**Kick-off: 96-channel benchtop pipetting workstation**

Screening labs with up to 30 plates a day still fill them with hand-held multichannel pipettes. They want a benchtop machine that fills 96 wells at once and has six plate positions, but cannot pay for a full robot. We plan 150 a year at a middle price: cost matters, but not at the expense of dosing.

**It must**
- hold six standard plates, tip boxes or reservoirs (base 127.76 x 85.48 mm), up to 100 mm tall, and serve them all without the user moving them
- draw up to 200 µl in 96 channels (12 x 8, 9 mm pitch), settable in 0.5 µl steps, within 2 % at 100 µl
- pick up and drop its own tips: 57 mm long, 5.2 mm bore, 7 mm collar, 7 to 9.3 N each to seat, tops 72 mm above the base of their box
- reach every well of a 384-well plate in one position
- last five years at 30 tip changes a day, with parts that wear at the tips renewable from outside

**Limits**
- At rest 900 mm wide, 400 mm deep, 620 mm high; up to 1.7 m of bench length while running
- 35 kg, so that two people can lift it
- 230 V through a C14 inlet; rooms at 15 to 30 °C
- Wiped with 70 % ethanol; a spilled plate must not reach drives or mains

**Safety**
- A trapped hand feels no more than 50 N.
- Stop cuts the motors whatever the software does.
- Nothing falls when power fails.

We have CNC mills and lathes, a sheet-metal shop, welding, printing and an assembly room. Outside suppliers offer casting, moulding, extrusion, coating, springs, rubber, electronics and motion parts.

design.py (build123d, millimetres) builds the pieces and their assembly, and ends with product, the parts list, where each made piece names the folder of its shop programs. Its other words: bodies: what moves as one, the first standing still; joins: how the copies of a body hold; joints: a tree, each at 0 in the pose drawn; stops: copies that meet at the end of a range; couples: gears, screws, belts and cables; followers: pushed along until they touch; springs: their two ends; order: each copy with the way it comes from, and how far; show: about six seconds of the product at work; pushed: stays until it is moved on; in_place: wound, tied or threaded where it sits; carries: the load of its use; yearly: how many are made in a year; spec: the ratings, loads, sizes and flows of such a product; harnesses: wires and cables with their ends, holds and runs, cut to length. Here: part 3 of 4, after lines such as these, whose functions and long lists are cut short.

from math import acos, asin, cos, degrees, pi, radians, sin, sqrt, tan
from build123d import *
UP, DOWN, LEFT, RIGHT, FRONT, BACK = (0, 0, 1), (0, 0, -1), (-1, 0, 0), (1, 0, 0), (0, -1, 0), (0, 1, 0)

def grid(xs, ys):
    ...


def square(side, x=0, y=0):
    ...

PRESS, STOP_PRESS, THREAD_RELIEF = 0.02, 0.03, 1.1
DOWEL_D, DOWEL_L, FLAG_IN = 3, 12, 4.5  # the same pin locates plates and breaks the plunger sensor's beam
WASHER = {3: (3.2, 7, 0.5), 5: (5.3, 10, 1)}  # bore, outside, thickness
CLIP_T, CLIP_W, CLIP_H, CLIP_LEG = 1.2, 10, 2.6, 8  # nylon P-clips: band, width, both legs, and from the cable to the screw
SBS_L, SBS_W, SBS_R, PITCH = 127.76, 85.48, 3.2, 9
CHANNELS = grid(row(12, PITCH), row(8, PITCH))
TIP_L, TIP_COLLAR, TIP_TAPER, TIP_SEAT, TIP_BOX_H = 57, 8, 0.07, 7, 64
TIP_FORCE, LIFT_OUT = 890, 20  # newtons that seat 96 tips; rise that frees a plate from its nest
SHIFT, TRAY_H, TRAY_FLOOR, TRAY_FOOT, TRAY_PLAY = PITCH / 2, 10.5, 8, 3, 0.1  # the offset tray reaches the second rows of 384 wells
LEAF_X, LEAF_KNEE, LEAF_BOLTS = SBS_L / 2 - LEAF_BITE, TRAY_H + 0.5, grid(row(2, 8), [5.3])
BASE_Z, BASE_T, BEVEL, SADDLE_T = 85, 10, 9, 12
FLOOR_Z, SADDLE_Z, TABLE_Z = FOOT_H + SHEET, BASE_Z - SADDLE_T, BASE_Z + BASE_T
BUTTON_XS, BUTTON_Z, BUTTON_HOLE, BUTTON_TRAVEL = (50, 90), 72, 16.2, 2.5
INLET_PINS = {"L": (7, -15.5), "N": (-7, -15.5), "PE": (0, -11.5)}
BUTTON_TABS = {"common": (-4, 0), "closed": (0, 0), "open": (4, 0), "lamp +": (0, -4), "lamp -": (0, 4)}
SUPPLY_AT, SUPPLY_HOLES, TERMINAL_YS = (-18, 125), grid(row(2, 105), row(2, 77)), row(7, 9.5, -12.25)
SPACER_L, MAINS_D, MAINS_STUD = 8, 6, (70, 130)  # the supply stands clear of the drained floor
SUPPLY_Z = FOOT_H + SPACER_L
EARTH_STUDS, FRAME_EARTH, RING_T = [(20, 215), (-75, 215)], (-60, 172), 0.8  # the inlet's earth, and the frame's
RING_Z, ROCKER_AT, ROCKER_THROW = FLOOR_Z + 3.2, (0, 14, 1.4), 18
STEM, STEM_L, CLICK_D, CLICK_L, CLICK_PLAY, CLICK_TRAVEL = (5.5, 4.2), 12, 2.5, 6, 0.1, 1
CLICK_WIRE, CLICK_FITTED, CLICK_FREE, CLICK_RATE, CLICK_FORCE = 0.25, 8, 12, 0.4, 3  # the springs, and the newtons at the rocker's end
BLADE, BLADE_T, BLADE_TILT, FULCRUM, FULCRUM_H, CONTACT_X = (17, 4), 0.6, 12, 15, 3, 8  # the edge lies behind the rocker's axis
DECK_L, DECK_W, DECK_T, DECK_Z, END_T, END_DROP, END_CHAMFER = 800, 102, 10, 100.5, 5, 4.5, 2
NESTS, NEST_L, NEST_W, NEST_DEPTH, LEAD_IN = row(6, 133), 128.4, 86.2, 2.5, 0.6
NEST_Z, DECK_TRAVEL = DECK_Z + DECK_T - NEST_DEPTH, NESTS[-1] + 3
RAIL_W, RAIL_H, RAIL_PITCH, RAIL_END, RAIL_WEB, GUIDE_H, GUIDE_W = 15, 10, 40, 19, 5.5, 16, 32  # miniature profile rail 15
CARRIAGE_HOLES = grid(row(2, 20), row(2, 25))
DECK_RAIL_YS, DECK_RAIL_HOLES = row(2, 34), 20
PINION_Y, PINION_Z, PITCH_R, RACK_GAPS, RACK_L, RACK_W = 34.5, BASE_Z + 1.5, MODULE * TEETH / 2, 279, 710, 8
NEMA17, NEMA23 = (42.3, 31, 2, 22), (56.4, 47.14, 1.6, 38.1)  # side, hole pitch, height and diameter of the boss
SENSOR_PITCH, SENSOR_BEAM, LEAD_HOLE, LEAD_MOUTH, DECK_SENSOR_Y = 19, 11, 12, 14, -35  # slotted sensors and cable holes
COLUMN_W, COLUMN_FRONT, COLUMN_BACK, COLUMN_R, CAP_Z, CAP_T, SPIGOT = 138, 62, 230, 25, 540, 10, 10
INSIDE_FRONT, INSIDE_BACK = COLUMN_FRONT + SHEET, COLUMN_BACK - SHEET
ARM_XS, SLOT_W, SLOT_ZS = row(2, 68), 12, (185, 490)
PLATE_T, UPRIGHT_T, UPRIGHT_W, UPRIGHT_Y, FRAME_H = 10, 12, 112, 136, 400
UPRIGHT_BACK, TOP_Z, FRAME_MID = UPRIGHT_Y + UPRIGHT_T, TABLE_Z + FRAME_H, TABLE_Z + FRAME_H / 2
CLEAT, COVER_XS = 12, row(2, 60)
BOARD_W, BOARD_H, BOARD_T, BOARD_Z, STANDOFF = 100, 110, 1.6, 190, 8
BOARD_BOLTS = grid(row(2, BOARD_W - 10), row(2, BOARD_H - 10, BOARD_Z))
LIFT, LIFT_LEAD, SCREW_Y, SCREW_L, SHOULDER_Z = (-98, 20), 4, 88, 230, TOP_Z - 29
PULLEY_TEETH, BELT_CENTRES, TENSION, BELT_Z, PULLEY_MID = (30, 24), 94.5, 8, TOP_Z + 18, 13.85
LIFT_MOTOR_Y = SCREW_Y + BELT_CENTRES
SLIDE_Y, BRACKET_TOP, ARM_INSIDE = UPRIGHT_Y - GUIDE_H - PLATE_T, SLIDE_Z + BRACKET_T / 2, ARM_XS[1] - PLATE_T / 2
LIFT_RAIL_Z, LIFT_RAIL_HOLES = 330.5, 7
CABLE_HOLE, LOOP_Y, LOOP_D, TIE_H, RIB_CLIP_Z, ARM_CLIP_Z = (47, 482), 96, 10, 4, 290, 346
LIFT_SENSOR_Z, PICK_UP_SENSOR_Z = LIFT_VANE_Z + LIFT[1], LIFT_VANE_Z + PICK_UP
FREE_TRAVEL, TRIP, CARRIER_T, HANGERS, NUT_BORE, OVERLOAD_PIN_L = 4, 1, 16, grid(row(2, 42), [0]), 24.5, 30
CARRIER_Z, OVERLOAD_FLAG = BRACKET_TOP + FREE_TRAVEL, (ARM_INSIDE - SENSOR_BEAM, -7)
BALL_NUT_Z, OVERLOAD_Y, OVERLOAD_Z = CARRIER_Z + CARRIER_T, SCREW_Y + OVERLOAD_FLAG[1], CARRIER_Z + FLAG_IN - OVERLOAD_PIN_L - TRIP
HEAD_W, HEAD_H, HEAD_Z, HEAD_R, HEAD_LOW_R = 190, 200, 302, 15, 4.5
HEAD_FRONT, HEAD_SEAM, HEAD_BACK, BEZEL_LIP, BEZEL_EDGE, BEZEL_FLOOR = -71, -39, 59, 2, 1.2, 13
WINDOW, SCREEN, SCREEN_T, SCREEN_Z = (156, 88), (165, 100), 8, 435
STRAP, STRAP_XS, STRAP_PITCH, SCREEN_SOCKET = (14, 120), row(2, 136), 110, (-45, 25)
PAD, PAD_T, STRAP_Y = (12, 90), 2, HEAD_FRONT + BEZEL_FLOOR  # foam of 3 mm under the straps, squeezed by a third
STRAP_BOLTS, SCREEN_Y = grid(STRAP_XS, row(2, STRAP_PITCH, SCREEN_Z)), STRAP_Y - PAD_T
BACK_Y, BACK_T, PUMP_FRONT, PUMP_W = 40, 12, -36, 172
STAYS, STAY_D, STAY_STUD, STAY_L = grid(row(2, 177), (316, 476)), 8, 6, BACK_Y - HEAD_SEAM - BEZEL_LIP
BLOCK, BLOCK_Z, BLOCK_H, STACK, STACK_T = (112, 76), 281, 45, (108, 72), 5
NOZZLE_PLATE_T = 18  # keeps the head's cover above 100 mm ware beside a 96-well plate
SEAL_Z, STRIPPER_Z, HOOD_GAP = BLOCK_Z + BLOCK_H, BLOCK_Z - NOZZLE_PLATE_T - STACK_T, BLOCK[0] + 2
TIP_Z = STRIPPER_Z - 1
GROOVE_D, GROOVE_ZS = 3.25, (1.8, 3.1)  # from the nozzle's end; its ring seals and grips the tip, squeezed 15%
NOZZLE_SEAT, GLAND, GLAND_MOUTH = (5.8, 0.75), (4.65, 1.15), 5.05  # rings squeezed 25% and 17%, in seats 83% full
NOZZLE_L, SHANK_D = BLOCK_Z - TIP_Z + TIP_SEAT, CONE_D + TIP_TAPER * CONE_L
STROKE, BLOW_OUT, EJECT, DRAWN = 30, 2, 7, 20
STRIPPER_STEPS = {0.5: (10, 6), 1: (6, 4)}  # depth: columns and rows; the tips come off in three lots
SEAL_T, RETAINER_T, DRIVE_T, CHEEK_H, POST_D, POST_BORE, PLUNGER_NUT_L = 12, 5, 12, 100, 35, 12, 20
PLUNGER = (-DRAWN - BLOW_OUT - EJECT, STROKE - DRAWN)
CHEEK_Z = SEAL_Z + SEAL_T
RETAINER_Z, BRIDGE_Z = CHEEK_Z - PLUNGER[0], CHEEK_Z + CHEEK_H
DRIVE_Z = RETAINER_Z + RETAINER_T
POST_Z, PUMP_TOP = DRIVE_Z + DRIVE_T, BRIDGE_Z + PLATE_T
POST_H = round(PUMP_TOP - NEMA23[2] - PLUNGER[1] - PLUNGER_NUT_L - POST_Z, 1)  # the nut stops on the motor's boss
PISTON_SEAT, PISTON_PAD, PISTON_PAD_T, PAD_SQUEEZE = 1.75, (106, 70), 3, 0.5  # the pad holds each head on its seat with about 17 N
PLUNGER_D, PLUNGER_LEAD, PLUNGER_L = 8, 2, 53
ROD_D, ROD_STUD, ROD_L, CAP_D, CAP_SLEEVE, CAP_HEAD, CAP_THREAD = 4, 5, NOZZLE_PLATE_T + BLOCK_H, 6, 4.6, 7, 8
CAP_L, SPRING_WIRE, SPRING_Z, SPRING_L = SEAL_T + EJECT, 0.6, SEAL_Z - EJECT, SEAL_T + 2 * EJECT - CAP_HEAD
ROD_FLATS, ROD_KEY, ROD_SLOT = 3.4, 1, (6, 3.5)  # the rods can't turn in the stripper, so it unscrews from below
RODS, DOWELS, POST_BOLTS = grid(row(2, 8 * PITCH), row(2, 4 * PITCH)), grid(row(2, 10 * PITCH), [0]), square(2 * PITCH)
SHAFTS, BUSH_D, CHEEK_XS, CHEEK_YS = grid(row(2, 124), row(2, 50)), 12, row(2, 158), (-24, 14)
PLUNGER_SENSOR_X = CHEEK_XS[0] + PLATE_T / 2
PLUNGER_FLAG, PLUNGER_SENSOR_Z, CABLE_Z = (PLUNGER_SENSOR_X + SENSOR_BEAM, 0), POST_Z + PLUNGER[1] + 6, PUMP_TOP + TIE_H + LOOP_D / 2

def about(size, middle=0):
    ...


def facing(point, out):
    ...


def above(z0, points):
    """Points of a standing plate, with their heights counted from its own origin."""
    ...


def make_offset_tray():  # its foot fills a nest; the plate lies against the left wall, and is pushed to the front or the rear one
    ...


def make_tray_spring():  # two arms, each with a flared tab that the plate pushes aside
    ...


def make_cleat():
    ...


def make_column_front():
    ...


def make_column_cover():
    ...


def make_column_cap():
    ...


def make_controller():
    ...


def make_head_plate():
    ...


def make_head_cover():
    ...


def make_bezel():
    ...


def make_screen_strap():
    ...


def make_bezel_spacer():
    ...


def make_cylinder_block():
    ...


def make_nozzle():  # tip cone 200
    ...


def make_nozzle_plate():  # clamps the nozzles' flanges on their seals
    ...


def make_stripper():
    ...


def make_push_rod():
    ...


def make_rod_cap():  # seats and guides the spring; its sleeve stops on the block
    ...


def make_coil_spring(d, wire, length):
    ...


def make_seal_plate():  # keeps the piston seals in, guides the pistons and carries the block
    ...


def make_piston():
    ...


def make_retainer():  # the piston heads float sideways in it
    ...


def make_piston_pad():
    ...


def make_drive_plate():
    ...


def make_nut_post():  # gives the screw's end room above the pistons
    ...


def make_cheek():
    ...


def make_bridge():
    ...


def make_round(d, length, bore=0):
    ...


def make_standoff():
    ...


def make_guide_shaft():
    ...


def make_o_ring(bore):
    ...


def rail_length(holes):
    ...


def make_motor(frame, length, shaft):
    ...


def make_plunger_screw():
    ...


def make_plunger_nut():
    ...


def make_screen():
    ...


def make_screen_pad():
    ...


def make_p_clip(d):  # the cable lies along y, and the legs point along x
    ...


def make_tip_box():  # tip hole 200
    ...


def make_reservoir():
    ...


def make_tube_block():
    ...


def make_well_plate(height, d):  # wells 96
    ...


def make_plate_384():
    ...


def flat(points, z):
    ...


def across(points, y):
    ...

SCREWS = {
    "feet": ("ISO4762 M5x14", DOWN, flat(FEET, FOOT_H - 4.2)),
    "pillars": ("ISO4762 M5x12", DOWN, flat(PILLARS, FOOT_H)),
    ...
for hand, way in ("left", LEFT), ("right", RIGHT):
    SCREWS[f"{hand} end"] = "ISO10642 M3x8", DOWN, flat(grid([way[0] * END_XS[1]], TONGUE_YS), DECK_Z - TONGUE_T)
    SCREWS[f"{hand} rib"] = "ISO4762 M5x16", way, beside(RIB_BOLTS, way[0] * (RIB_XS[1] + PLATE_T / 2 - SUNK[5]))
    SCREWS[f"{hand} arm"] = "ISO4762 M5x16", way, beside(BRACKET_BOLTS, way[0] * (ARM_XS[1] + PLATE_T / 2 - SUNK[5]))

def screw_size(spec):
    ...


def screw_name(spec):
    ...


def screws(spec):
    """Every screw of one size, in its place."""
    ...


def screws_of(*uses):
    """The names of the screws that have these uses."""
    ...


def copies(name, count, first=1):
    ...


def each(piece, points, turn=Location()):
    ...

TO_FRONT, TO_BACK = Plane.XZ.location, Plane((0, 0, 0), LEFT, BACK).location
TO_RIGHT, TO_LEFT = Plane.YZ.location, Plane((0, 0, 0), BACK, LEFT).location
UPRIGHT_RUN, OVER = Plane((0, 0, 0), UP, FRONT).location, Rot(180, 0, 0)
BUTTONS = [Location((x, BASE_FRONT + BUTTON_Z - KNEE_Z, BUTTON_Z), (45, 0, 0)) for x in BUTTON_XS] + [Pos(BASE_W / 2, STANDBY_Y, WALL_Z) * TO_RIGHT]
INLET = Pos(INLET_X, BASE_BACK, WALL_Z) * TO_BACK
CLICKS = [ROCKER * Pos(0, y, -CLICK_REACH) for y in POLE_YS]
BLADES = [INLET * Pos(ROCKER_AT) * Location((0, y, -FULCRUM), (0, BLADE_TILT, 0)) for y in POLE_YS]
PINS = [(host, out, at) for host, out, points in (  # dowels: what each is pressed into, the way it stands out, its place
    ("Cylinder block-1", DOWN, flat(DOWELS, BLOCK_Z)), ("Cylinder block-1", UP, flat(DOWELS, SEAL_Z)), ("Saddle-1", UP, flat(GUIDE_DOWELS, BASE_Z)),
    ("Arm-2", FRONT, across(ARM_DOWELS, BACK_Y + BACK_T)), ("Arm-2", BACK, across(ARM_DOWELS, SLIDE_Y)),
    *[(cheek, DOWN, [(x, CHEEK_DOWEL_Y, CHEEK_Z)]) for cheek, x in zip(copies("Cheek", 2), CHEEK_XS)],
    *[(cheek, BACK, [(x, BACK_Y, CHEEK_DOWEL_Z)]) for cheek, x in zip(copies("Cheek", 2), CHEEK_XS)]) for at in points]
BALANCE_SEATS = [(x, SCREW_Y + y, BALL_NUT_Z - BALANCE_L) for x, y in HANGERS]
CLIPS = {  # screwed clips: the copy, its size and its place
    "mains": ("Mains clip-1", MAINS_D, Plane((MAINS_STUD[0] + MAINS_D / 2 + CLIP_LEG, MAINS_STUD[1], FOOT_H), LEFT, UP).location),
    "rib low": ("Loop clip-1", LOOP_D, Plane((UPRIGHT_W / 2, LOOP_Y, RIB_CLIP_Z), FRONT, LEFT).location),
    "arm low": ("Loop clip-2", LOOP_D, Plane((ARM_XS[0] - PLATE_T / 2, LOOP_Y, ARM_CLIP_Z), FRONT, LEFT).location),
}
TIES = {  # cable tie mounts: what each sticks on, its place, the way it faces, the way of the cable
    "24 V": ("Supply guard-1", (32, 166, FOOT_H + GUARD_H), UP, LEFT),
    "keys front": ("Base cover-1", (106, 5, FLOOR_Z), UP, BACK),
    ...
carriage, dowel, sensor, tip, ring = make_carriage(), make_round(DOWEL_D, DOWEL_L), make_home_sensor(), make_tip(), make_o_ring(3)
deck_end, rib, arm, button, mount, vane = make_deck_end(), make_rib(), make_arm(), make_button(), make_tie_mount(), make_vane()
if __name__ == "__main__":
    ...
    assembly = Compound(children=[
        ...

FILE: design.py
        *[Plane(at, along, out).location * mount for _, at, out, along in TIES.values()],  # Tie mount
        *[CLIPS[hold][2] * make_p_clip(LOOP_D) for hold in ("rib low", "arm low")],  # Loop clip
        *each(make_standoff(), across(BOARD_BOLTS, UPRIGHT_BACK), TO_BACK),  # Standoff
        Pos(0, UPRIGHT_BACK + STANDOFF, BOARD_Z) * TO_BACK * make_controller(),  # Controller-1
        Pos(0, INSIDE_FRONT, TABLE_Z) * TO_FRONT * make_column_front(),  # Column front-1
        Pos(0, INSIDE_BACK - CLEAT / 2, TABLE_Z) * make_cleat(),  # Cleat-1
        Pos(0, 0, TABLE_Z) * make_column_cover(),  # Column cover-1
        Pos(0, 0, CAP_Z) * make_column_cap(),  # Column cap-1
        Pos(0, BACK_Y + BACK_T, HEAD_Z) * TO_FRONT * make_head_plate(),  # Head plate-1
        Pos(0, HEAD_BACK, HEAD_Z) * TO_FRONT * make_head_cover(),  # Head cover-1
        Pos(0, HEAD_SEAM, HEAD_Z) * TO_FRONT * make_bezel(),  # Bezel-1
        Pos(0, SCREEN_Y, SCREEN_Z) * TO_FRONT * make_screen(),  # Touch screen-1
        *each(make_screen_pad(), across(grid(STRAP_XS, [SCREEN_Z]), SCREEN_Y), TO_BACK),  # Screen pad
        *each(make_screen_strap(), across(grid(STRAP_XS, [SCREEN_Z]), STRAP_Y), TO_BACK),  # Screen strap
        *each(make_bezel_spacer(), across(STAYS, BACK_Y - STAY_L), TO_BACK),  # Bezel spacer
        Pos(0, 0, BLOCK_Z) * make_cylinder_block(),  # Cylinder block-1
        *[facing(at, out) * Pos(0, 0, FLAG_IN - DOWEL_L) * dowel for _, out, at in PINS],  # Dowel
        *each(make_o_ring(3.5), flat(CHANNELS, BLOCK_Z + NOZZLE_SEAT[1] / 2)),  # Nozzle seal
        *each(make_nozzle(), flat(CHANNELS, BLOCK_Z)),  # Nozzle
        *each(ring, flat(CHANNELS, BLOCK_Z - NOZZLE_L + sum(GROOVE_ZS) / 2)),  # Tip seal
        Pos(0, 0, BLOCK_Z - NOZZLE_PLATE_T) * make_nozzle_plate(),  # Nozzle plate-1
        *each(ring, flat(CHANNELS, SEAL_Z - GLAND[1] / 2)),  # Piston seal
        Pos(0, 0, SEAL_Z) * make_seal_plate(),  # Seal plate-1
        Pos(0, 0, STRIPPER_Z) * make_stripper(),  # Stripper-1
        *each(make_push_rod(), flat(RODS, STRIPPER_Z + STACK_T)),  # Push rod
        *each(make_coil_spring(CAP_D, SPRING_WIRE, SPRING_L), flat(RODS, SPRING_Z)),  # Stripper spring
        *each(make_rod_cap(), flat(RODS, SEAL_Z)),  # Rod cap
        Pos(0, 0, RETAINER_Z) * make_retainer(),  # Retainer-1
        *each(make_piston(), flat(CHANNELS, DRIVE_Z - PISTON_SEAT)),  # Piston
        Pos(0, 0, DRIVE_Z) * make_piston_pad(),  # Piston pad-1
        Pos(0, 0, DRIVE_Z) * make_drive_plate(),  # Drive plate-1
        *each(make_round(BUSH_D, DRIVE_T, 8), flat(SHAFTS, DRIVE_Z)),  # Bush
        Pos(*PLUNGER_FLAG, POST_Z - FLAG_IN) * dowel,  # Flag pin-1
        Pos(0, 0, POST_Z) * make_nut_post(),  # Nut post-1
        Pos(0, 0, POST_Z + POST_H) * make_plunger_nut(),  # Plunger nut-1
        *each(make_guide_shaft(), flat(SHAFTS, CHEEK_Z)),  # Guide shaft
        *each(make_cheek(), [(x - PLATE_T / 2, 0, CHEEK_Z) for x in CHEEK_XS], TO_RIGHT),  # Cheek
        Plane((PLUNGER_SENSOR_X, 0, PLUNGER_SENSOR_Z), UP, RIGHT).location * sensor,  # Home sensor-2
        Pos(0, 0, BRIDGE_Z) * make_bridge(),  # Bridge-1
        Pos(0, 0, PUMP_TOP) * OVER * make_motor(NEMA23, 51, PLUNGER_D),  # Plunger motor-1
        Pos(0, 0, PUMP_TOP) * OVER * make_plunger_screw(),  # Plunger screw-1
        *each(tip, flat(CHANNELS, TIP_Z)),  # Tip
        Pos(NESTS[0], 0, NEST_Z) * make_tip_box(),  # Tip box-1
        *each(tip, [(NESTS[0] + x, y, NEST_Z + TIP_BOX_H + TIP_COLLAR) for x, y in CHANNELS]),  # Racked tip
        Pos(NESTS[1], 0, NEST_Z) * make_reservoir(),  # Reservoir-1
        Pos(NESTS[2], 0, NEST_Z) * make_tube_block(),  # Tube block-1
        Pos(NESTS[3], 0, NEST_Z) * make_well_plate(20, 6),  # Tube rack-1
        Pos(NESTS[4], 0, NEST_Z) * make_offset_tray(),  # Offset tray-1
        Pos(NESTS[4] + LEAF_X, 0, NEST_Z) * make_tray_spring(),  # Tray spring-1
        Pos(NESTS[4], -SHIFT / 2, NEST_Z + TRAY_FLOOR) * make_plate_384(),  # Plate 384-1
        Pos(NESTS[5], 0, NEST_Z) * make_well_plate(23, 6.9),  # Plate 96-1
        *screws("ISO4762 M2.5x14"),  # Cap screw M2.5x14
        *screws("ISO4762 M2.5x16"),  # Cap screw M2.5x16
        *screws("ISO4762 M2.5x20"),  # Cap screw M2.5x20
        *screws("ISO4762 M3x10"),  # Cap screw M3x10
        *screws("ISO4762 M3x12"),  # Cap screw M3x12
        *screws("ISO4762 M4x8"),  # Cap screw M4x8
        *screws("ISO4762 M4x16"),  # Cap screw M4x16
        *screws("ISO4762 M4x20"),  # Cap screw M4x20
        *screws("ISO4762 M4x45"),  # Cap screw M4x45
        *screws("ISO4762 M5x12"),  # Cap screw M5x12
        *screws("ISO4762 M5x14"),  # Cap screw M5x14
        *screws("ISO4762 M5x16"),  # Cap screw M5x16
        *screws("ISO4762 M5x20"),  # Cap screw M5x20
        *screws("ISO4762 M5x25"),  # Cap screw M5x25
        *screws("ISO4762 M5x35"),  # Cap screw M5x35
        *screws("ISO7380 M2.5x5"),  # Button head screw M2.5x5
        *screws("ISO7380 M3x5"),  # Button head screw M3x5
        *screws("ISO7380 M3x8"),  # Button head screw M3x8
        *screws("ISO7380 M3x12"),  # Button head screw M3x12
        *screws("ISO7380 M4x8"),  # Button head screw M4x8
        *screws("ISO10642 M2.5x8"),  # Countersunk screw M2.5x8
        *screws("ISO10642 M3x8"),  # Countersunk screw M3x8
        *screws("ISO10642 M3x10"),  # Countersunk screw M3x10
        *screws("ISO10642 M5x20"),  # Countersunk screw M5x20
        *screws("ISO4026 M3x4"),  # Set screw M3x4
        *screws("ISO4026 M4x4"),  # Set screw M4x4
    ])


# ---------------------------------------------------------------- wiring

def coils(axis):
    return [f"{axis}_{coil}" for coil in ("A2", "A1", "B1", "B2")]


SOCKETS = {  # the nets on the controller's sockets, from pin 1
    "J1": ["VIN", "GND"],
    "J2": coils("X"),
    "J3": ["+5V", "GND", "X_HOME"],
    "J4": [net for key in (("+24VA", "STOP"), ("START_KEY", "GND"), ("STANDBY", "GND")) for net in (*key, "+24VA", "GND")],
    "J5": [*coils("Z"), "+24VM", "BRAKE"],
    "J6": ["+5V", "GND", "Z_HOME"],
    "J7": [*coils("P"), "+5V", "GND", "P_HOME", "+24VA", "GND", "TX", "RX", "OVERLOAD"],
    "J8": ["+5V", "GND", "PICK_UP"],
}
AMPS = {"X": 1.2, "Z": 1.3, "P": 2}  # rms limits of the drivers; the lift's caps its thrust at 1050 N running, 1300 N stalled
CONTACTS = "closed", "open", "open"  # Stop breaks the coil of the motors' relay, as a broken lead does
HEAD_PINS, OVERLOAD_NETS = {"motor": (0, 4), "sensor": (4, 7), "screen": (7, 11)}, ["+5V", "GND", "OVERLOAD"]
CABLE_D = {"3x0.08 cable": 2.8, "4x0.14 cable": 3.9, "4x0.25 cable": 4.8, "6x0.25 cable": 5.6, "4x0.25 screened robot cable": 5.3, "8x0.14 robot cable": 4.9}
COLOURS = {"A2": "green", "A1": "black", "B1": "red", "B2": "blue", "+5V": "brown", "+24VA": "orange", "+24VM": "orange", "GND": "black", "TX": "yellow"}
TERMINALS = {net: (SUPPLY_AT[0] + 56, SUPPLY_AT[1] + y, SUPPLY_Z + 17) for net, y in zip(("L", "N", "PE", "V-", "GND", "V+", "VIN"), TERMINAL_YS)}


def point(place, *local):
    return tuple((place * Pos(*local)).position)


def normal(place):
    return tuple(Plane(place).z_dir)


def mounts(*hosts):
    return [name for name, (host, *_) in zip(copies("Tie mount", len(TIES)), TIES.values()) if host in hosts]


def end(on, by, at, out, **more):
    return {"on": on, "by": by, "at": at, "out": out, **more}


def terminals(on, by, out, pins):
    return end(on, by, [sum(values) / len(pins) for values in zip(*pins.values())], out, pins=pins)


def socket(ref, **more):
    return {"board": "Controller-1", "ref": ref, **more}


def cores(nets, first=1, far=1):
    """Net, pin at each end, colour and amps."""
    return [[net, str(first + k), str(far + k), COLOURS.get(net.split("_")[-1], "white"), AMPS[net[0]] if net in coils(net[0]) else 0.2] for k, net in enumerate(nets)]


def cable(kind, to, nets, *pins):
    return {"kind": kind, "d": CABLE_D[kind], "from": "plug", "to": to, "cores": cores(nets, *pins)}


def harness(name, after, d, ends, runs, **conductors):
    """Each tie that its first run names holds a bundle of diameter d; the branches are thinner."""
    ways = [run["via"] if "via" in run else run for run in runs]
    holds = {tie: {"tie": f"Tie mount-{k}", "at": point(facing(at, out), 0, 0, TIE_H + (d if tie in ways[0] else 3) / 2), "along": along}
             for k, (tie, (_, at, out, along)) in enumerate(TIES.items(), 1)}
    holds |= {clip: {"by": copy, "at": point(place, 0, 0, CLIP_T + size / 2), "along": tuple(Plane(place).y_dir)} for clip, (copy, size, place) in CLIPS.items()}
    return {"name": name, "after": after, "ends": ends, "holds": {hold: holds[hold] for hold in holds if any(hold in way for way in ways)}, "runs": runs, **conductors}


def leads(name, after, unit, at, out, way, plug, nets=None):
    """The cable that a motor or sensor comes with, and its plug."""
    nets = nets or SOCKETS[plug["ref"]]
    kind = f"{len(nets)}x{0.25 if 'motor' in name else 0.08} cable"
    return harness(name, after, CABLE_D[kind], {"unit": end(unit, "lead", at, out), "plug": plug}, [["unit", *way, "plug"]], cables=[cable(kind, "unit", nets)])

MOTOR_PAIR, SENSOR_PAIR, OVERLOAD_PAIR = flat([(-42, -14), (-62, -12), (62, -12)], PUMP_TOP + 9)  # where the head's cable parts from the pump
HARNESSES = [
    harness("Mains", "Earth nut-1", 4.9,
            {"inlet": terminals("Mains inlet-1", "spade 4.8", FRONT, {net: point(INLET, *at, -25) for net, at in INLET_PINS.items()}),
             "supply": terminals("Power supply-1", "fork", RIGHT, {net: TERMINALS[net] for net in INLET_PINS}),
             "stud": end("Earth stud-1", "ring M4", (*EARTH_STUDS[0], RING_Z), RIGHT, row=UP)},
            [{"via": ["inlet", 70, "mains", 65, "supply"], "cover": "sleeve"}, ["inlet", 85, (62, 186, 30), "stud"]],
            wires=[["L", "inlet.L", "supply.L", "0.75 mm2 brown", 0.6], ["N", "inlet.N", "supply.N", "0.75 mm2 blue", 0.6],
                   ["PE", "inlet.PE", "stud.1", "0.75 mm2 green-yellow"], ["PE", "inlet.PE", "supply.PE", "0.75 mm2 green-yellow"]]),
    harness("Frame earth", "Earth nut-2", 2.4,
            {"stud": end("Earth stud-2", "ring M4", (*EARTH_STUDS[1], RING_Z), RIGHT, row=UP),
             "frame": end(*screws_of("earth"), "ring M4", (*FRAME_EARTH, TABLE_Z), BACK, row=UP)},
            [["stud", 160, (-42, 208, 45), (-38, 197, 90), (-47, 200, 115), "frame"]], wires=[["PE", "stud.1", "frame.1", "0.75 mm2 green-yellow"]]),
    harness("24 V", "Nut M4-1", 4.2,
            {"supply": terminals("Power supply-1", "fork", RIGHT, {net: TERMINALS[net] for net in SOCKETS["J1"]}), "plug": socket("J1", after="@frame")},
            [["supply", 80, (68, 150, 55), "24 V", 115, (5, 182, 90), "plug"]],
            wires=[["VIN", "supply.VIN", "plug.1", "AWG18 red", 3], ["GND", "supply.GND", "plug.2", "AWG18 black", 3]]),
    harness("Keys", "Nut M4-1", 8,
            {**{f"key {k}": terminals(f"Button body-{k}", "solder", normal(place * OVER),
                                      {str(n): point(place, *BUTTON_TABS[tab], -33) for n, tab in enumerate(("common", contact, "lamp +", "lamp -"), 1)})
                for k, (place, contact) in enumerate(zip(BUTTONS, CONTACTS), 1)}, "plug": socket("J4", after="@frame")},
            [["key 1", 100, "keys front", 75, "keys middle", 75, "keys rear", 185, (80, 182, 70), (36, 188, 88), "plug"], ["key 2", 75, "keys front"], ["key 3", 90, "keys middle"]],
            cables=[cable("4x0.14 cable", f"key {k + 1}", SOCKETS["J4"][4 * k:4 * k + 4], 4 * k + 1) for k in range(3)]),
    leads("Deck motor", "Controller-1", "Deck motor-1", (-NEMA17[0] / 2, PINION_Y, SADDLE_Z - 40), LEFT,
          [125, (-44, 56, 62), "saddle left", 130, (-30, 180, 90)], socket("J2")),
    leads("Deck sensor", "Controller-1", "Deck sensor-1", (0, DECK_SENSOR_Y, BASE_Z), DOWN,
          [80, (5, DECK_SENSOR_Y, 64), "saddle front", 145, (32, 62, 67), "saddle rear", 130, (-12, 178, 90)], socket("J3")),
    leads("Lift motor", "Controller-1", "Lift motor-1", (-NEMA23[0] / 2, LIFT_MOTOR_Y, TOP_Z - 85), LEFT, [125, (-48, 175, 385), "upright left", 105, (-30, 188, 265)], socket("J5")),
    leads("Lift sensor", "Controller-1", "Home sensor-1", (0, UPRIGHT_Y, LIFT_SENSOR_Z), BACK, [95, (-2, 159, 366), "upright middle", 85, (-15, 176, 258)], socket("J6")),
    leads("Pickup sensor", "Controller-1", "Pickup sensor-1", (0, UPRIGHT_Y, PICK_UP_SENSOR_Z), BACK, [90, (-2, 184, 258)], socket("J8")),
    harness("Head", "Controller-1", LOOP_D,  # it crosses the lift in a hanging U; the motor cable's screen is crimped with pin 9
            {"plug": socket("J7"), "strip": {"on": "Bridge-1", "by": "strip", "at": (ARM_XS[0], 24, CABLE_Z), "along": FRONT},
             "screen": end("Touch screen-1", "JST XH 4", (SCREEN_SOCKET[0], SCREEN_Y + 11, SCREEN_Z + SCREEN_SOCKET[1]), BACK, row=RIGHT, fitted_in_place=True),
             "motor": end("Bridge-1", "JST SM 4", MOTOR_PAIR, BACK, row=RIGHT, mates="Plunger motor.plug", after="@pump", fitted_in_place=True),
             "sensor": end("Bridge-1", "JST SM 3", SENSOR_PAIR, BACK, row=RIGHT, mates="Plunger sensor.plug", after="@pump", fitted_in_place=True),
             "overload": end("Bridge-1", "JST SM 3", OVERLOAD_PAIR, BACK, row=RIGHT, mates="Overload sensor.plug", after="@pump", fitted_in_place=True,
                             keyed="pins here, sockets for the plunger's sensor")},
            [["plug", 160, (30, 205, 275), "upright low", 40, "upright high", 210, (CABLE_HOLE[0], UPRIGHT_BACK + 28, CABLE_HOLE[1] - 32),
              *across([CABLE_HOLE], UPRIGHT_BACK - 4), (CABLE_HOLE[0], 110, 470), "rib high", 135, "rib low", 310, (0, LOOP_Y, 190),
              "arm low", 34, "arm high", 105, (-47, 104, 428), (-39, 90, 454), "arm top", 37, "bridge", 9, "strip"],
             ["strip", 29, "motor"], ["strip", 41, "sensor"], ["strip", 125, (-65, 0, 485), "screen"],
             ["strip", 75, (-38, 16, 468), (-30, 34, 476), "head plate", 85, (30, 34, 476), (58, 22, 462), "overload"]],
            cables=[cable("4x0.25 screened robot cable", "strip", SOCKETS["J7"][:4]), cable("8x0.14 robot cable", "strip", SOCKETS["J7"][4:], 5, 5)],
            wires=[[net, f"strip.{a}", f"{to}.{b}", f"AWG{24 if amps > 1 else 26} {colour}", amps]
                   for to, (first, last) in HEAD_PINS.items() for net, a, b, colour, amps in cores(SOCKETS["J7"][first:last], first + 1)]
            + [[net, source, f"overload.{b}", f"AWG26 {colour}", amps]
               for source, (net, _, b, colour, amps) in zip(("sensor.1", "sensor.2", "strip.12"), cores(OVERLOAD_NETS))]),
    leads("Overload sensor", "Overload sensor-1", "Overload sensor-1", (ARM_INSIDE, OVERLOAD_Y, OVERLOAD_Z), RIGHT,
          [59, (45, OVERLOAD_Y, 372), "right arm", 65, (44, 84, 440), (38, 84, 455), "right arm top", 37, "right bridge", 110, (36, -20, 455), (48, -42, 456)],
          end("Bridge-1", "JST SM 3", OVERLOAD_PAIR, FRONT, row=RIGHT, mates="Head.overload", after="@pump", fitted_in_place=True), OVERLOAD_NETS),
    leads("Plunger motor", "@bridge", "Plunger motor-1", (0, -NEMA23[0] / 2, PUMP_TOP + 38), FRONT, [85],
          end("Bridge-1", "JST SM 4", MOTOR_PAIR, FRONT, row=RIGHT, mates="Head.motor"), SOCKETS["J7"][slice(*HEAD_PINS["motor"])]),
    leads("Plunger sensor", "@bridge", "Home sensor-2", (PLUNGER_SENSOR_X, 0, PLUNGER_SENSOR_Z), LEFT, [105, (-86, -3, 405), (-88, -28, 448)],
          end("Bridge-1", "JST SM 3", SENSOR_PAIR, FRONT, row=RIGHT, mates="Head.sensor", fitted_in_place=True), SOCKETS["J7"][slice(*HEAD_PINS["sensor"])]),
]


# ---------------------------------------------------------------- the product

ALLOY, STAINLESS, STEEL, PAINT = "aluminium 6061-T6", "stainless steel 303", "steel DC01", "#b4b7c4 paint"
COARSE = {2.5: 0.45, 3: 0.5, 4: 0.7, 5: 0.8}
N = len(CHANNELS)


def threads(d, z0, z1, points=((0, 0),), male=False, pitch=None):
    return [{"male": male, "d": d, "pitch": pitch or COARSE[d], "from": [x, y, z0], "to": [x, y, z1]} for x, y in points]


def made(*names, material=ALLOY, finish="aluminium", **more):
    return {name: {"folder": name.lower().replace(" ", "_"), "material": material, "finish": finish, **more} for name in names}


def bought(name, material, finish, grams, **more):
    return {"bought": name, "material": material, "finish": finish, "grams": grams, **more}


def put(names, way=None, travel=30):
    return {"put": [names] if isinstance(names, str) else names, **({"from": way, "travel": travel} if way else {})}


def fasten(use):
    spec, out, _ = SCREWS[use]
    return put(screws_of(use), out, screw_size(spec)[2] + 7)


def dowels(*hosts, way=None):
    return [name for name, (host, out, _) in zip(copies("Dowel", len(PINS)), PINS) if host in hosts and way in (None, out)]


def pin(host, *ways):
    return [put(host), *[put(dowels(host, way=way), way) for way in ways]]


def group(name, *steps):
    return {"group": name, "steps": list(steps)}


def joint(name, kind, on, at, axis=UP, travel=None, **more):
    return {"name": name, "type": kind, "on": on, "moves": name, "at": at, "axis": axis, **({"range": travel} if travel else {}), **more}


DECK_MOTOR = "NEMA 17 stepper motor with leads, 42 x 48, D shaft 5, 0.55 N m, 2 A"
LIFT_MOTOR = "NEMA 23 stepper motor with power-off brake 24 V, 56 x 96, D shaft 8, 1.2 N m, 2 A"
PLUNGER_MOTOR = f"NEMA 23 lead screw stepper motor, 56 x 51, Tr8 x 2, {PLUNGER_L} long, 1 N m, 2 A, 800 N"
MOTOR_AMPS, PULL_OUT = 2, 0.8  # the motors' rating in both phases; running torque as a share of holding torque
DECK_GUIDE, LIFT_GUIDE = [f"profile rail and carriage miniature 15, standard, {rail_length(holes)} long, 4.61 kN" + steel
                          for holes, steel in ((DECK_RAIL_HOLES, ", stainless"), (LIFT_RAIL_HOLES, ""))]
BALL_SCREW, SUPPORT = f"ball screw and nut 12 x 4, thread {SCREW_L} long, 8.8 kN", "flanged angular contact bearing unit FK10 for a ball screw"
BUTTON = "push button switch 16 mm with lit face, momentary, changeover, 24 V, 4 N"
MAINS = ("IEC appliance inlet with switch and fuse, C14, 10 A, screwed, prewired, "  # fuse T 3.15 A
         f"rocker {CLICK_FORCE} N, springs {CLICK_RATE} N/mm, free length {CLICK_FREE}")
POLES = 1, 2  # live and neutral
LABWARE = {"tip box": "Tip box-1", "reservoir": "Reservoir-1", "offset tray": "Offset tray-1", "plate 96": "Plate 96-1"}
UNDER_HEAD = ["Tube block-1", "Tube rack-1"]
TIP_LOTS = {lot: [k for k, (x, y) in enumerate(CHANNELS, 1) if sum(2 * abs(x) < columns * PITCH and 2 * abs(y) < rows * PITCH for columns, rows in STRIPPER_STEPS.values()) == steps]
            for steps, lot in enumerate(("outer tips", "middle tips", "inner tips"))}
KEYS = {"stop": "Stop button-1", "start": "Start button-1", "standby": "Standby button-1"}
PER_DEGREE = {"deck": -radians(PITCH_R), "lift": -LIFT_LEAD / 360 * PULLEY_TEETH[1] / PULLEY_TEETH[0], "plunger": -PLUNGER_LEAD / 360}
TRAVEL = {"deck": about(2 * DECK_TRAVEL), "lift": LIFT, "plunger": PLUNGER}


def act(name, moved, grip, at, by, *curve):
    return {"act": name, "joint": moved, "from": curve[0][0], "to": curve[-1][0], "grip": grip, "at": at, "hold": "Base cover-1", "by": by, "curve": curve, "source": "worked"}


def motor_range(axis):
    return sorted(end / PER_DEGREE[axis] for end in TRAVEL[axis])


def drive(axis, to, seconds):
    return {"move": {f"{axis} motor": to / PER_DEGREE[axis]}, "seconds": seconds}


product = {
    "name": "96-channel benchtop pipetting workstation",
    "yearly": 150,
    "pieces": {
        **made("Base cover", "Column cover", "Head cover", material=STEEL, finish=PAINT),
        **made("Hatch", "Supply guard", material="galvanised steel DX51D", finish="zinc steel"),
        **made("Base plate", "Saddle", "Pillar", "Deck", "Deck end", "Offset tray", "Top plate", "Cleat", "Column cap",
               "Carriage plate", "Arm", "Nut bracket", "Nut carrier", "Head plate", "Cylinder block", "Nozzle plate", "Seal plate", "Retainer",
               "Drive plate", "Nut post", "Cheek", "Bridge"),
        **made("Upright", "Rib", finish="black anodised aluminium"),
        **made("Bezel", threads=threads(4, -BEZEL_LIP, 8, above(HEAD_Z, STAYS))),
        **made("Bezel spacer", threads=threads(4, -STAY_STUD, -THREAD_RELIEF, male=True)),
        **made("Column front", "Screen strap", "Vane", "Stripper", "Piston", material="stainless steel 304", finish="stainless steel"),
        **made("Tray spring", material="stainless spring steel 301", finish="stainless steel", flexible=True),
        **made("Piston pad", material="silicone", finish="red rubber"),  # 40 Shore A
        **made("Cable collar", material="rubber EPDM", finish="black rubber"),
        **made("Nozzle", "Rack", material=STAINLESS, finish="stainless steel"),
        **made("Push rod", material=STAINLESS, finish="stainless steel",
               threads=threads(2.5, -ROD_KEY, 6) + threads(3, ROD_L + ROD_STUD, ROD_L + THREAD_RELIEF, male=True)),
        **made("Rod cap", material=STAINLESS, finish="stainless steel", threads=threads(3, 0, 7)),
        **made("Stripper spring", material="stainless steel 304", finish="stainless steel"),
        **made("Balance spring", material="spring steel", finish="zinc steel"),
        **made("Pinion", material="brass C360", finish="brass"),
        **made("Controller", material="FR4", finish="green plastic"),
        **{screw_name(spec): {"bought": spec, "finish": "stainless steel"} for spec, _, _ in SCREWS.values()},
        **{f"Nut M{m}": {"bought": f"ISO10511 M{m}"} for m in (3, 4, 5)}, **{f"Washer M{m}": {"bought": f"ISO7089 M{m}"} for m in WASHER},
        "Earth nut": {"bought": "ISO4032 M4"}, "Lock nut": {"bought": "ISO4035 M10x1"}, "Earth stud": {"bought": "STUD M4x12"},
        "Clip stud": {"bought": "STUD M4x12"}, "Clinch nut": {"bought": "CLINCH M3"}, "Column dowel": {"bought": "ISO2338 6x26"},
        "Stop pin": {"bought": "ISO2338 6x26"}, "Dowel": {"bought": "ISO2338 3x12"}, "Flag pin": {"bought": "ISO2338 3x12"},
        "Lift stop pin": {"bought": "ISO2338 12x35"}, "Overload pin": {"bought": "ISO2338 3x30"},
        "Shoulder screw": bought("shoulder screw 6 x 20, M5, ISO 7379, 12.9", "alloy steel 12.9", "blackened steel", 8.2, threads=threads(5, -2.4, -9.5, male=True)),
        "Screen pad": bought("self-adhesive foam tape 12 x 3, 90 long", "foam", "black rubber", 0.5),
        "Rim gasket": bought("self-adhesive closed-cell EPDM foam tape 6 x 1.5, 1100 long", "foam", "black rubber", 1.5),
        **{name: bought(f"O-ring {bore} x 1, FKM 70 Shore A, greased", "rubber FKM", "black rubber", 0.02)
           for name, bore in (("Nozzle seal", 3.5), ("Piston seal", 3), ("Tip seal", 3))},
        **{name: bought(f"nylon P-clip {d} mm, 10 wide, M4, black", "pa6", "black plastic", 0.7) for name, d in (("Mains clip", MAINS_D), ("Loop clip", LOOP_D))},
        "Supply spacer": bought("aluminium round spacer M3 x 8, plain, outside 6", "aluminium", "aluminium", 0.4),
        "Foot": bought("tapered rubber foot 30 x 15 with steel washer, M5, 21 kg", "rubber", "black rubber", 11),
        "Standoff": bought("brass board standoff M3 x 8, male-female", "brass", "brass", 1.8,
                           threads=threads(3, -0.75, -6, male=True) + threads(3, STANDOFF, 2)),
        "Bush": bought("sintered bronze bush 8 x 12 x 12", "sintered bronze", "bronze", 5),
        "Guide shaft": bought("hardened ground shaft 8 f7 x 100, both ends tapped M4", "hardened shaft steel", "ground steel", 37,
                              threads=threads(4, 0, 12) + threads(4, CHEEK_H, CHEEK_H - 12)),
        "Deck rail": bought(DECK_GUIDE, "stainless steel 440C", "ground steel", 850),
        "Lift rail": bought(LIFT_GUIDE, "bearing steel", "ground steel", 300),
        "Deck carriage": bought(DECK_GUIDE, "stainless steel 440C", "ground steel", 59, threads=threads(3, GUIDE_H, 12, CARRIAGE_HOLES)),
        "Lift carriage": bought(LIFT_GUIDE, "bearing steel", "ground steel", 59, threads=threads(3, GUIDE_H, 12, CARRIAGE_HOLES)),
        "Deck motor": bought(DECK_MOTOR, "laminated steel", "black paint", 366, threads=threads(3, 0, -4.5, square(NEMA17[1]))),
        "Deck motor shaft": bought(DECK_MOTOR, STAINLESS, "ground steel", 7),
        "Lift motor": bought(LIFT_MOTOR, "laminated steel", "black paint", 1100),
        "Lift motor shaft": bought(LIFT_MOTOR, STAINLESS, "ground steel", 17),
        "Plunger motor": bought(PLUNGER_MOTOR, "laminated steel", "black paint", 620),
        "Plunger screw": bought(PLUNGER_MOTOR, STAINLESS, "stainless steel", 28, threads=threads(PLUNGER_D, 2, PLUNGER_L, male=True, pitch=PLUNGER_LEAD)),
        "Plunger nut": bought("preloaded flanged lead screw nut Tr8 x 2", "bronze", "bronze", 50, threads=threads(PLUNGER_D, 0, PLUNGER_NUT_L, pitch=PLUNGER_LEAD)),
        "Ball screw": bought(BALL_SCREW, "bearing steel", "bright steel", 220,
                             threads=threads(12, 0, -SCREW_L, male=True, pitch=LIFT_LEAD) + threads(10, 36, 20, male=True, pitch=1)),
        "Ball nut": bought(BALL_SCREW, "bearing steel", "grey steel", 137, threads=threads(12, -30, 10, pitch=LIFT_LEAD)),
        "Screw support": bought(SUPPORT, "steel C45", "blackened steel", 118),
        "Support inner ring": bought(SUPPORT, "bearing steel", "ground steel", 23),
        **{name: bought(f"timing pulley HTD 3M, {teeth} teeth, 9 mm belt, bore 8", "aluminium 6061", "aluminium", 20,
                        threads=[{"male": False, "d": 4, "pitch": 0.7, "from": [4 * x, 4 * y, 3.75], "to": [8 * x, 8 * y, 3.75]} for x, y, _ in (RIGHT, BACK)])
           for name, teeth in zip(("Screw pulley", "Motor pulley"), PULLEY_TEETH)},
        "Timing belt": bought("timing belt round-tooth 3 mm, 9 wide, endless, 270 long, 90 teeth", "rubber", "black rubber", 6, flexible=True),
        "Tie mount": bought("self-adhesive cable tie mount 10 x 10", "pa6", "white plastic", 0.4),
        **{name: bought("slotted optical sensor, 5 mm slot, 5 V, NPN, with leads", "pbt", "black plastic", 4) for name in ("Home sensor", "Pickup sensor", "Overload sensor")},
        "Deck sensor": bought("slotted optical sensor, T-shaped, 5 mm slot, 5 V, NPN, with leads", "pbt", "black plastic", 4),
        "Touch screen": bought("7 inch serial touch display module, 165 x 100, 24 V 4 W", "glass", "#45c0f0 plastic", 260),
        "Power supply": bought("enclosed power supply 230 V to 24 V 108 W, 4.5 A, 129 x 97 x 30", "aluminium", "aluminium", 340, threads=threads(3, 0, 2, SUPPLY_HOLES)),
        "Mains inlet": bought(MAINS, "pa6", "black plastic", 27),
        "Mains rocker": bought(MAINS, "pc", "red plastic", 1.5),
        "Rocker plunger": bought(MAINS, "pa66", "white plastic", 0.04),
        "Rocker spring": bought(MAINS, "spring steel", "bright steel", 0.03),
        "Contact blade": bought(MAINS, "brass", "silver", 0.44),
        "Button body": bought(BUTTON, "stainless steel 304", "stainless steel", 14, threads=threads(16, 0, -15, male=True, pitch=1)),
        "Button nut": bought(BUTTON, "nickel brass", "nickel", 2.4, threads=threads(16, 3, 0, pitch=1)),
        "Stop button": bought(BUTTON, "pc", "#f0505a plastic", 1),
        "Start button": bought(BUTTON, "pc", "#28d08c plastic", 1),
        "Standby button": bought(BUTTON, "stainless steel 304", "stainless steel", 2.3),
        "Tip": bought("pipette tip 200 ul", "PP medical", "#d98a68 plastic", 0.3, prop=True),
        "Racked tip": bought("pipette tip 200 ul, racked", "PP medical", "#aab2c0 plastic", 0.3, prop=True),
        "Tip box": bought("SBS tip box for 96 tips", "PP medical", "#141a24 plastic", 80, prop=True),
        "Reservoir": bought("SBS reagent reservoir 300 ml", "PP medical", "#c9a3ae plastic", 55, prop=True, inside="#b5505e plastic"),
        "Tube block": bought("SBS aluminium block for 96 tubes", "aluminium", "aluminium", 900, prop=True),
        "Tube rack": bought("SBS rack for 96 tubes", "PP medical", "#c9b420 plastic", 60, prop=True),
        "Plate 384": bought("SBS deep-well plate, 384 wells", "PP medical", "#d2d4e0 plastic", 70, prop=True),
        "Plate 96": bought("SBS plate, 96 wells", "PP medical", "#d5d8d4 plastic", 55, prop=True),
    },
    "bodies": {
        "frame": ["Base cover-1"],
        "deck motor": ["Deck motor shaft-1", "Pinion-1", *screws_of("pinion")],
        "deck": ["Deck-1", *copies("Deck end", 2), *copies("Deck rail", 2), "Rack-1", "Vane-1", *UNDER_HEAD,
                 *screws_of("deck rails", "rack", "deck vane", "left end", "right end")],
        "lift motor": ["Lift motor shaft-1", "Motor pulley-1", *screws_of("motor pulley", "motor pulley side")],
        "lift screw": ["Ball screw-1", "Support inner ring-1", "Lock nut-1", "Screw pulley-1", *screws_of("screw pulley", "screw pulley side")],
        "lift": ["Nut carrier-1", "Ball nut-1", "Overload pin-1", *copies("Balance spring", 2), *screws_of("ball nut")],
        "head": ["Carriage plate-1", *copies("Lift carriage", 4), "Vane-2", *copies("Arm", 2), "Nut bracket-1", *copies("Shoulder screw", 2), "Overload sensor-1", "Head plate-1",
                 "Head cover-1", "Bezel-1", "Touch screen-1", *copies("Screen pad", 2), *copies("Screen strap", 2), *copies("Bezel spacer", 4), "Cylinder block-1",
                 *dowels("Cylinder block-1", "Arm-2", *copies("Cheek", 2)), *copies("Nozzle seal", N), *copies("Nozzle", N), "Nozzle plate-1", *copies("Piston seal", N), "Seal plate-1",
                 *copies("Tip seal", N), *copies("Stripper spring", 4), *copies("Guide shaft", 4), *copies("Cheek", 2), "Home sensor-2", "Bridge-1", "Plunger motor-1",
                 "Loop clip-2", *mounts("Arm-1", "Arm-2", "Head plate-1", "Bridge-1"),
                 *screws_of("lift carriages", "lift vane", "arm clip", "arms", "left arm", "right arm", "overload sensor", "head plate", "pump", "nozzle plate", "block", "cheeks",
                            "bridge", "shaft feet", "shaft tops", "plunger motor", "plunger sensor", "head cover", "straps", "stays")],
        "plunger motor": ["Plunger screw-1"],
        "plunger": ["Drive plate-1", "Retainer-1", "Piston pad-1", *copies("Piston", N), *copies("Bush", 4), "Flag pin-1", "Nut post-1", "Plunger nut-1",
                    *screws_of("retainer", "plunger nut")],
        "stripper": ["Stripper-1", *copies("Push rod", 4), *copies("Rod cap", 4), *screws_of("stripper")],
        **{lot: [f"Tip-{k}" for k in tips] for lot, tips in TIP_LOTS.items()},
        **{name: [copy] for name, copy in (LABWARE | KEYS).items()},
        "tip box": ["Tip box-1", *copies("Racked tip", N)],
        "offset tray": ["Offset tray-1", "Tray spring-1", *screws_of("tray spring")],
        "plate 384": ["Plate 384-1"],
        "mains": ["Mains rocker-1", *copies("Rocker spring", 2)],
        **{f"click {k}": [f"Rocker plunger-{k}"] for k in POLES},
        **{f"pole {k}": [f"Contact blade-{k}"] for k in POLES},
    },
    "joins": [  # set screws, shoulder screws, lock nut, rod caps and the screws of what moves also have thread locker
        *[[copy, host, "press"] for name, host in (("Earth stud", "Base cover-1"), ("Stop pin", "Saddle-1"), ("Column dowel", "Saddle-1"), ("Lift stop pin", "Upright-1"))
          for copy in copies(name, 2)],
        *[[nut, "Base cover-1", "press"] for nut in copies("Clinch nut", 6)], *[[nut, "Supply guard-1", "press"] for nut in copies("Clinch nut", 4, 7)],
        ["Clip stud-1", "Hatch-1", "press"], ["Overload pin-1", "Nut carrier-1", "press"], ["Flag pin-1", "Drive plate-1", "press"],
        *[[f"Screen pad-{k}", f"Screen strap-{k}", "glue"] for k in (1, 2)], ["Rim gasket-1", "Base plate-1", "glue"], ["Cable collar-1", "Base plate-1", "glue"],
        *[[dowel, host, "press"] for dowel, (host, *_) in zip(copies("Dowel", len(PINS)), PINS)],
        *[[bush, "Drive plate-1", "press"] for bush in copies("Bush", 4)],
        *[[mount, host, "glue"] for mount, (host, *_) in zip(copies("Tie mount", len(TIES)), TIES.values())],
        *[[name, "Deck-1", "rests"] for name in UNDER_HEAD],
        *[[name, "Tip box-1", "rests"] for name in copies("Racked tip", N)],
    ],
    "joints": [
        joint("deck motor", "hinge", "frame", (0, PINION_Y, SADDLE_Z), UP, motor_range("deck")),  # its current holds the deck
        joint("deck", "slide", "frame", (0, 0, DECK_Z), RIGHT, TRAVEL["deck"]),
        joint("lift motor", "hinge", "frame", (0, LIFT_MOTOR_Y, TOP_Z), UP, motor_range("lift"), holds_by=["Lift motor shaft-1", "Lift motor-1"],
              after={"deck motor": -NESTS[3] / PER_DEGREE["deck"]}),  # the controller lowers the head over any nest, as far as its ware allows
        joint("lift screw", "hinge", "frame", (0, SCREW_Y, SHOULDER_Z)),
        joint("lift", "slide", "frame", (0, SCREW_Y, BALL_NUT_Z), UP, LIFT),
        joint("head", "slide", "lift", (0, SCREW_Y, CARRIER_Z), UP, (0, FREE_TRAVEL), holds_by="load"),  # its guides are the lift rails on the frame
        joint("plunger motor", "hinge", "head", (0, 0, PUMP_TOP), UP, motor_range("plunger"),
              after={lot: TIP_SEAT - 1 for lot in TIP_LOTS}),  # at the end of its stroke the stripper pushes the tips ahead of it, lot by lot
        joint("plunger", "slide", "head", (0, 0, DRIVE_Z), UP, PLUNGER),
        joint("stripper", "slide", "head", (0, 0, STRIPPER_Z), UP, (-EJECT, 0)),
        *[joint(lot, "slide", "head", (*CHANNELS[k - 1], TIP_Z), DOWN, (0, TIP_SEAT - 1), comes_out=True, holds_by=[f"Tip-{k}", f"Tip seal-{k}"]) for lot, (k, *_) in TIP_LOTS.items()],
        *[joint(name, "slide", "deck", (x, 0, NEST_Z), UP, (0, LIFT_OUT), loose=True) for name, x in zip(LABWARE, NESTS[:2] + NESTS[4:])],
        joint("plate 384", "slide", "offset tray", (NESTS[4], 0, NEST_Z + TRAY_FLOOR), BACK, (0, SHIFT), lifts_off=True, holds_by=["Tray spring-1", "Plate 384-1"]),
        *[joint(name, "slide", "frame", point(place, 0, 0, 2), normal(place * OVER), (0, BUTTON_TRAVEL)) for name, place in zip(KEYS, BUTTONS)],
        joint("mains", "hinge", "frame", point(INLET, *ROCKER_AT), UP, (0, ROCKER_THROW), holds_by=["Rocker plunger-1", "Contact blade-1"]),
        *[joint(f"click {k}", "slide", "mains", point(place, 0, 0, 0), normal(place), (0, CLICK_TRAVEL)) for k, place in enumerate(CLICKS, 1)],
        *[joint(f"pole {k}", "hinge", "frame", point(place, 0, 0, 0), DOWN, (0, 2 * BLADE_TILT)) for k, place in enumerate(BLADES, 1)],
    ],
    "stops": [
        {"joint": "deck", "at": DECK_TRAVEL, "between": ["Deck end-1", "Stop pin-1"]},
        {"joint": "deck", "at": -DECK_TRAVEL, "between": ["Deck end-2", "Stop pin-2"]},
        *[{"joint": "lift", "at": end, "between": ["Carriage plate-1", pin]} for end, pin in zip(LIFT, copies("Lift stop pin", 2))],
        {"joint": "head", "at": 0, "between": ["Shoulder screw-1", "Nut carrier-1"]},
        {"joint": "head", "at": FREE_TRAVEL, "between": ["Nut bracket-1", "Nut carrier-1"]},
        {"joint": "plunger", "at": PLUNGER[0], "between": ["Retainer-1", "Seal plate-1"]},
        {"joint": "plunger", "at": PLUNGER[1], "between": ["Plunger nut-1", "Plunger motor-1"]},
        {"joint": "stripper", "at": -EJECT, "between": ["Rod cap-1", "Cylinder block-1"]},
        {"joint": "stripper", "at": 0, "between": ["Stripper-1", "Nozzle plate-1"]},
        *[{"joint": "plate 384", "at": end, "between": ["Plate 384-1", "Offset tray-1"]} for end in (0, SHIFT)],
        *[{"joint": "mains", "at": end, "between": ["Mains rocker-1", "Mains inlet-1"]} for end in (0, ROCKER_THROW)],
        *[{"joint": f"pole {k}", "at": end, "between": [f"Contact blade-{k}", "Mains inlet-1"]} for k in POLES for end in (0, 2 * BLADE_TILT)],
    ],
    "couples": [
        {"follows": "deck", "drive": "deck motor", "ratio": PER_DEGREE["deck"], "between": ["Rack-1", "Pinion-1"]},
        {"follows": "lift screw", "drive": "lift motor", "between": ["Screw pulley-1", "Motor pulley-1"], "belt": "Timing belt-1"},
        {"follows": "lift", "drive": "lift screw", "ratio": -LIFT_LEAD / 360, "between": ["Ball nut-1", "Ball screw-1"]},
        {"follows": "plunger", "drive": "plunger motor", "ratio": PER_DEGREE["plunger"], "between": ["Plunger nut-1", "Plunger screw-1"]},
    ],
    "followers": [{"joint": "stripper", "between": ["Rod cap-1", "Retainer-1"], "toward": 1},
                  *[{"joint": f"pole {k}", "between": [f"Contact blade-{k}", "Mains rocker-1"], "pushed": True} for k in POLES],
                  *[{"joint": f"click {k}", "between": [f"Rocker plunger-{k}", f"Contact blade-{k}"], "toward": -1} for k in POLES]],
    "springs": [{"copy": name, "from": ["head", (x, y, SPRING_Z)], "to": ["stripper", (x, y, SPRING_Z + SPRING_L)]}
                for name, (x, y) in zip(copies("Stripper spring", 4), RODS)]
    + [{"copy": name, "from": ["lift", seat], "to": ["head", (*seat[:2], BALL_NUT_Z)]} for name, seat in zip(copies("Balance spring", 2), BALANCE_SEATS)]
    + [{"copy": f"Rocker spring-{k}", "from": [f"click {k}", point(place, 0, 0, CLICK_L)], "to": ["mains", point(place, 0, 0, CLICK_L + CLICK_FITTED)]}
       for k, place in enumerate(CLICKS, 1)],
    "harnesses": HARNESSES,
    "order": [
        put("Base cover-1"), put(copies("Earth stud", 2), DOWN), put(copies("Clinch nut", 6), UP, 80), put(copies("Foot", 4), DOWN), fasten("feet"),
        {"put": copies("Nut M5", 2), "path": [(0, 0, 10), (0, 40, 0), (0, 0, 80)]}, put(copies("Nut M5", 2, 3), UP, 80),
        put(["Mains inlet-1", "Mains rocker-1", *copies("Rocker plunger", 2), *copies("Rocker spring", 2), *copies("Contact blade", 2)], BACK, 40),
        fasten("inlet"), put(copies("Nut M3", 2), FRONT, 10),
        *[step for k, (key, place) in enumerate(zip(KEYS.values(), BUTTONS), 1)
          for step in (put([f"Button body-{k}", key], normal(place), 40),
                       {"put": [f"Button nut-{k}"], "path": [tuple(-33 * Plane(place).z_dir), (0, 20, 0), (0, 0, 80)]})],
        group("hatch", put("Hatch-1"), put("Clip stud-1", DOWN), put(copies("Supply spacer", 4), UP), put("Power supply-1", UP), put(copies("Washer M3", 4), DOWN), fasten("supply")),
        put("@hatch", DOWN, 60), fasten("hatch"), put(mounts("Base cover-1"), UP, 80),
        put([*copies("Earth nut", 2), "Mains clip-1"], UP, 80), put(copies("Nut M4", 3), UP, 80),
        group("guard", put("Supply guard-1"), put([*copies("Clinch nut", 4, 7), *mounts("Supply guard-1")], UP, 50)), put("@guard", UP, 80), fasten("guard"),
        group("arm", *pin("Arm-2", FRONT, BACK), put(mounts("Arm-2"), RIGHT), put("Overload sensor-1", LEFT), fasten("overload sensor"),
              put("Nut bracket-1", LEFT), fasten("right arm"), put("Arm-1", LEFT), fasten("left arm"), put([*mounts("Arm-1"), "Loop clip-2"], LEFT), fasten("arm clip")),
        group("slide", put("Carriage plate-1"), put("Vane-2", BACK), fasten("lift vane"), put("@arm", FRONT), fasten("arms")),
        group("carrier", put("Nut carrier-1"), put("Overload pin-1", DOWN), put(copies("Balance spring", 2), UP)),
        group("lift motor", put(["Lift motor-1", "Lift motor shaft-1"]), put("Motor pulley-1", UP), fasten("motor pulley"), fasten("motor pulley side")),
        group("lift drive", put(["Ball screw-1", "Ball nut-1"]), put("@carrier", DOWN, 180), fasten("ball nut"),
              put(["Screw support-1", "Support inner ring-1"], UP, 70), put("Lock nut-1", UP, 40), put("Top plate-1", UP, 40),
              {"put": screws_of("support"), "path": [(0, 0, -40), (0, -60, 0)]},
              put("@lift motor", DOWN), put(screws_of("lift motor"), DOWN, 120), put(copies("Washer M5", 4), UP), put(copies("Nut M5", 4, 5), UP),
              put("Screw pulley-1", UP), fasten("screw pulley"), fasten("screw pulley side"),
              {"put": ["Timing belt-1"], "in_place": "wound"}),  # it slips over the flanges with the motor slid forward
        group("rib", put("Rib-2"), put([*mounts("Rib-2"), "Loop clip-1"], LEFT), fasten("rib clip")),
        group("column", put("Upright-1"), put(copies("Lift stop pin", 2), FRONT), put(copies("Lift rail", 2), FRONT), fasten("lift rails"),
              put(copies("Lift carriage", 4), UP, 180), put(["Home sensor-1", "Pickup sensor-1"], FRONT), fasten("lift sensors"),
              put("@slide", FRONT), fasten("lift carriages"),  # rails and slide are clocked square to the upright's foot
              put("@lift drive", UP, 270), {"put": copies("Shoulder screw", 2), "path": [(0, 0, 35), (0, -60, 0)]}, put("Rib-1", LEFT), fasten("left rib"),
              put("@rib", RIGHT), fasten("right rib"), fasten("top plate"), put(mounts("Upright-1"), BACK, 10)),
        group("deck", put("Deck-1"), put("Vane-1", DOWN), fasten("deck vane"), put(copies("Deck rail", 2), DOWN), fasten("deck rails"), put("Rack-1", DOWN), fasten("rack"),
              put(copies("Deck carriage", 4), LEFT, 480), put("Deck end-1", LEFT), fasten("left end"), put("Deck end-2", RIGHT), fasten("right end")),
        group("base plate", put("Base plate-1"), put("Cable collar-1", UP), put(["Rim gasket-1", *copies("Pillar", 4)], DOWN), fasten("base plate"), put("Cleat-1", UP), fasten("cleat")),
        group("frame", *pin("Saddle-1", UP), put([*copies("Stop pin", 2), *copies("Column dowel", 2)], UP), put(mounts("Saddle-1"), DOWN),
              put(["Deck motor-1", "Deck motor shaft-1"], DOWN), fasten("deck motor"), put("Pinion-1", UP), fasten("pinion"), put("Deck sensor-1", UP), fasten("deck sensor"),
              put("@base plate", UP, 90), fasten("saddle"), put("@column", UP), fasten("column"),
              put(copies("Standoff", 4), BACK, 10), put("Controller-1", BACK), fasten("controller"), put("Column front-1", FRONT, 18), fasten("column front"),
              put("@deck", UP), fasten("deck carriages")),  # the carriages are tightened on their rails, against the dowels
        put("@frame", UP, 80), fasten("pillars"), fasten("earth"),
        group("nozzles", put("Nozzle plate-1"), put(copies("Nozzle", N), UP, 40), put(copies("Tip seal", N), DOWN, 5)),
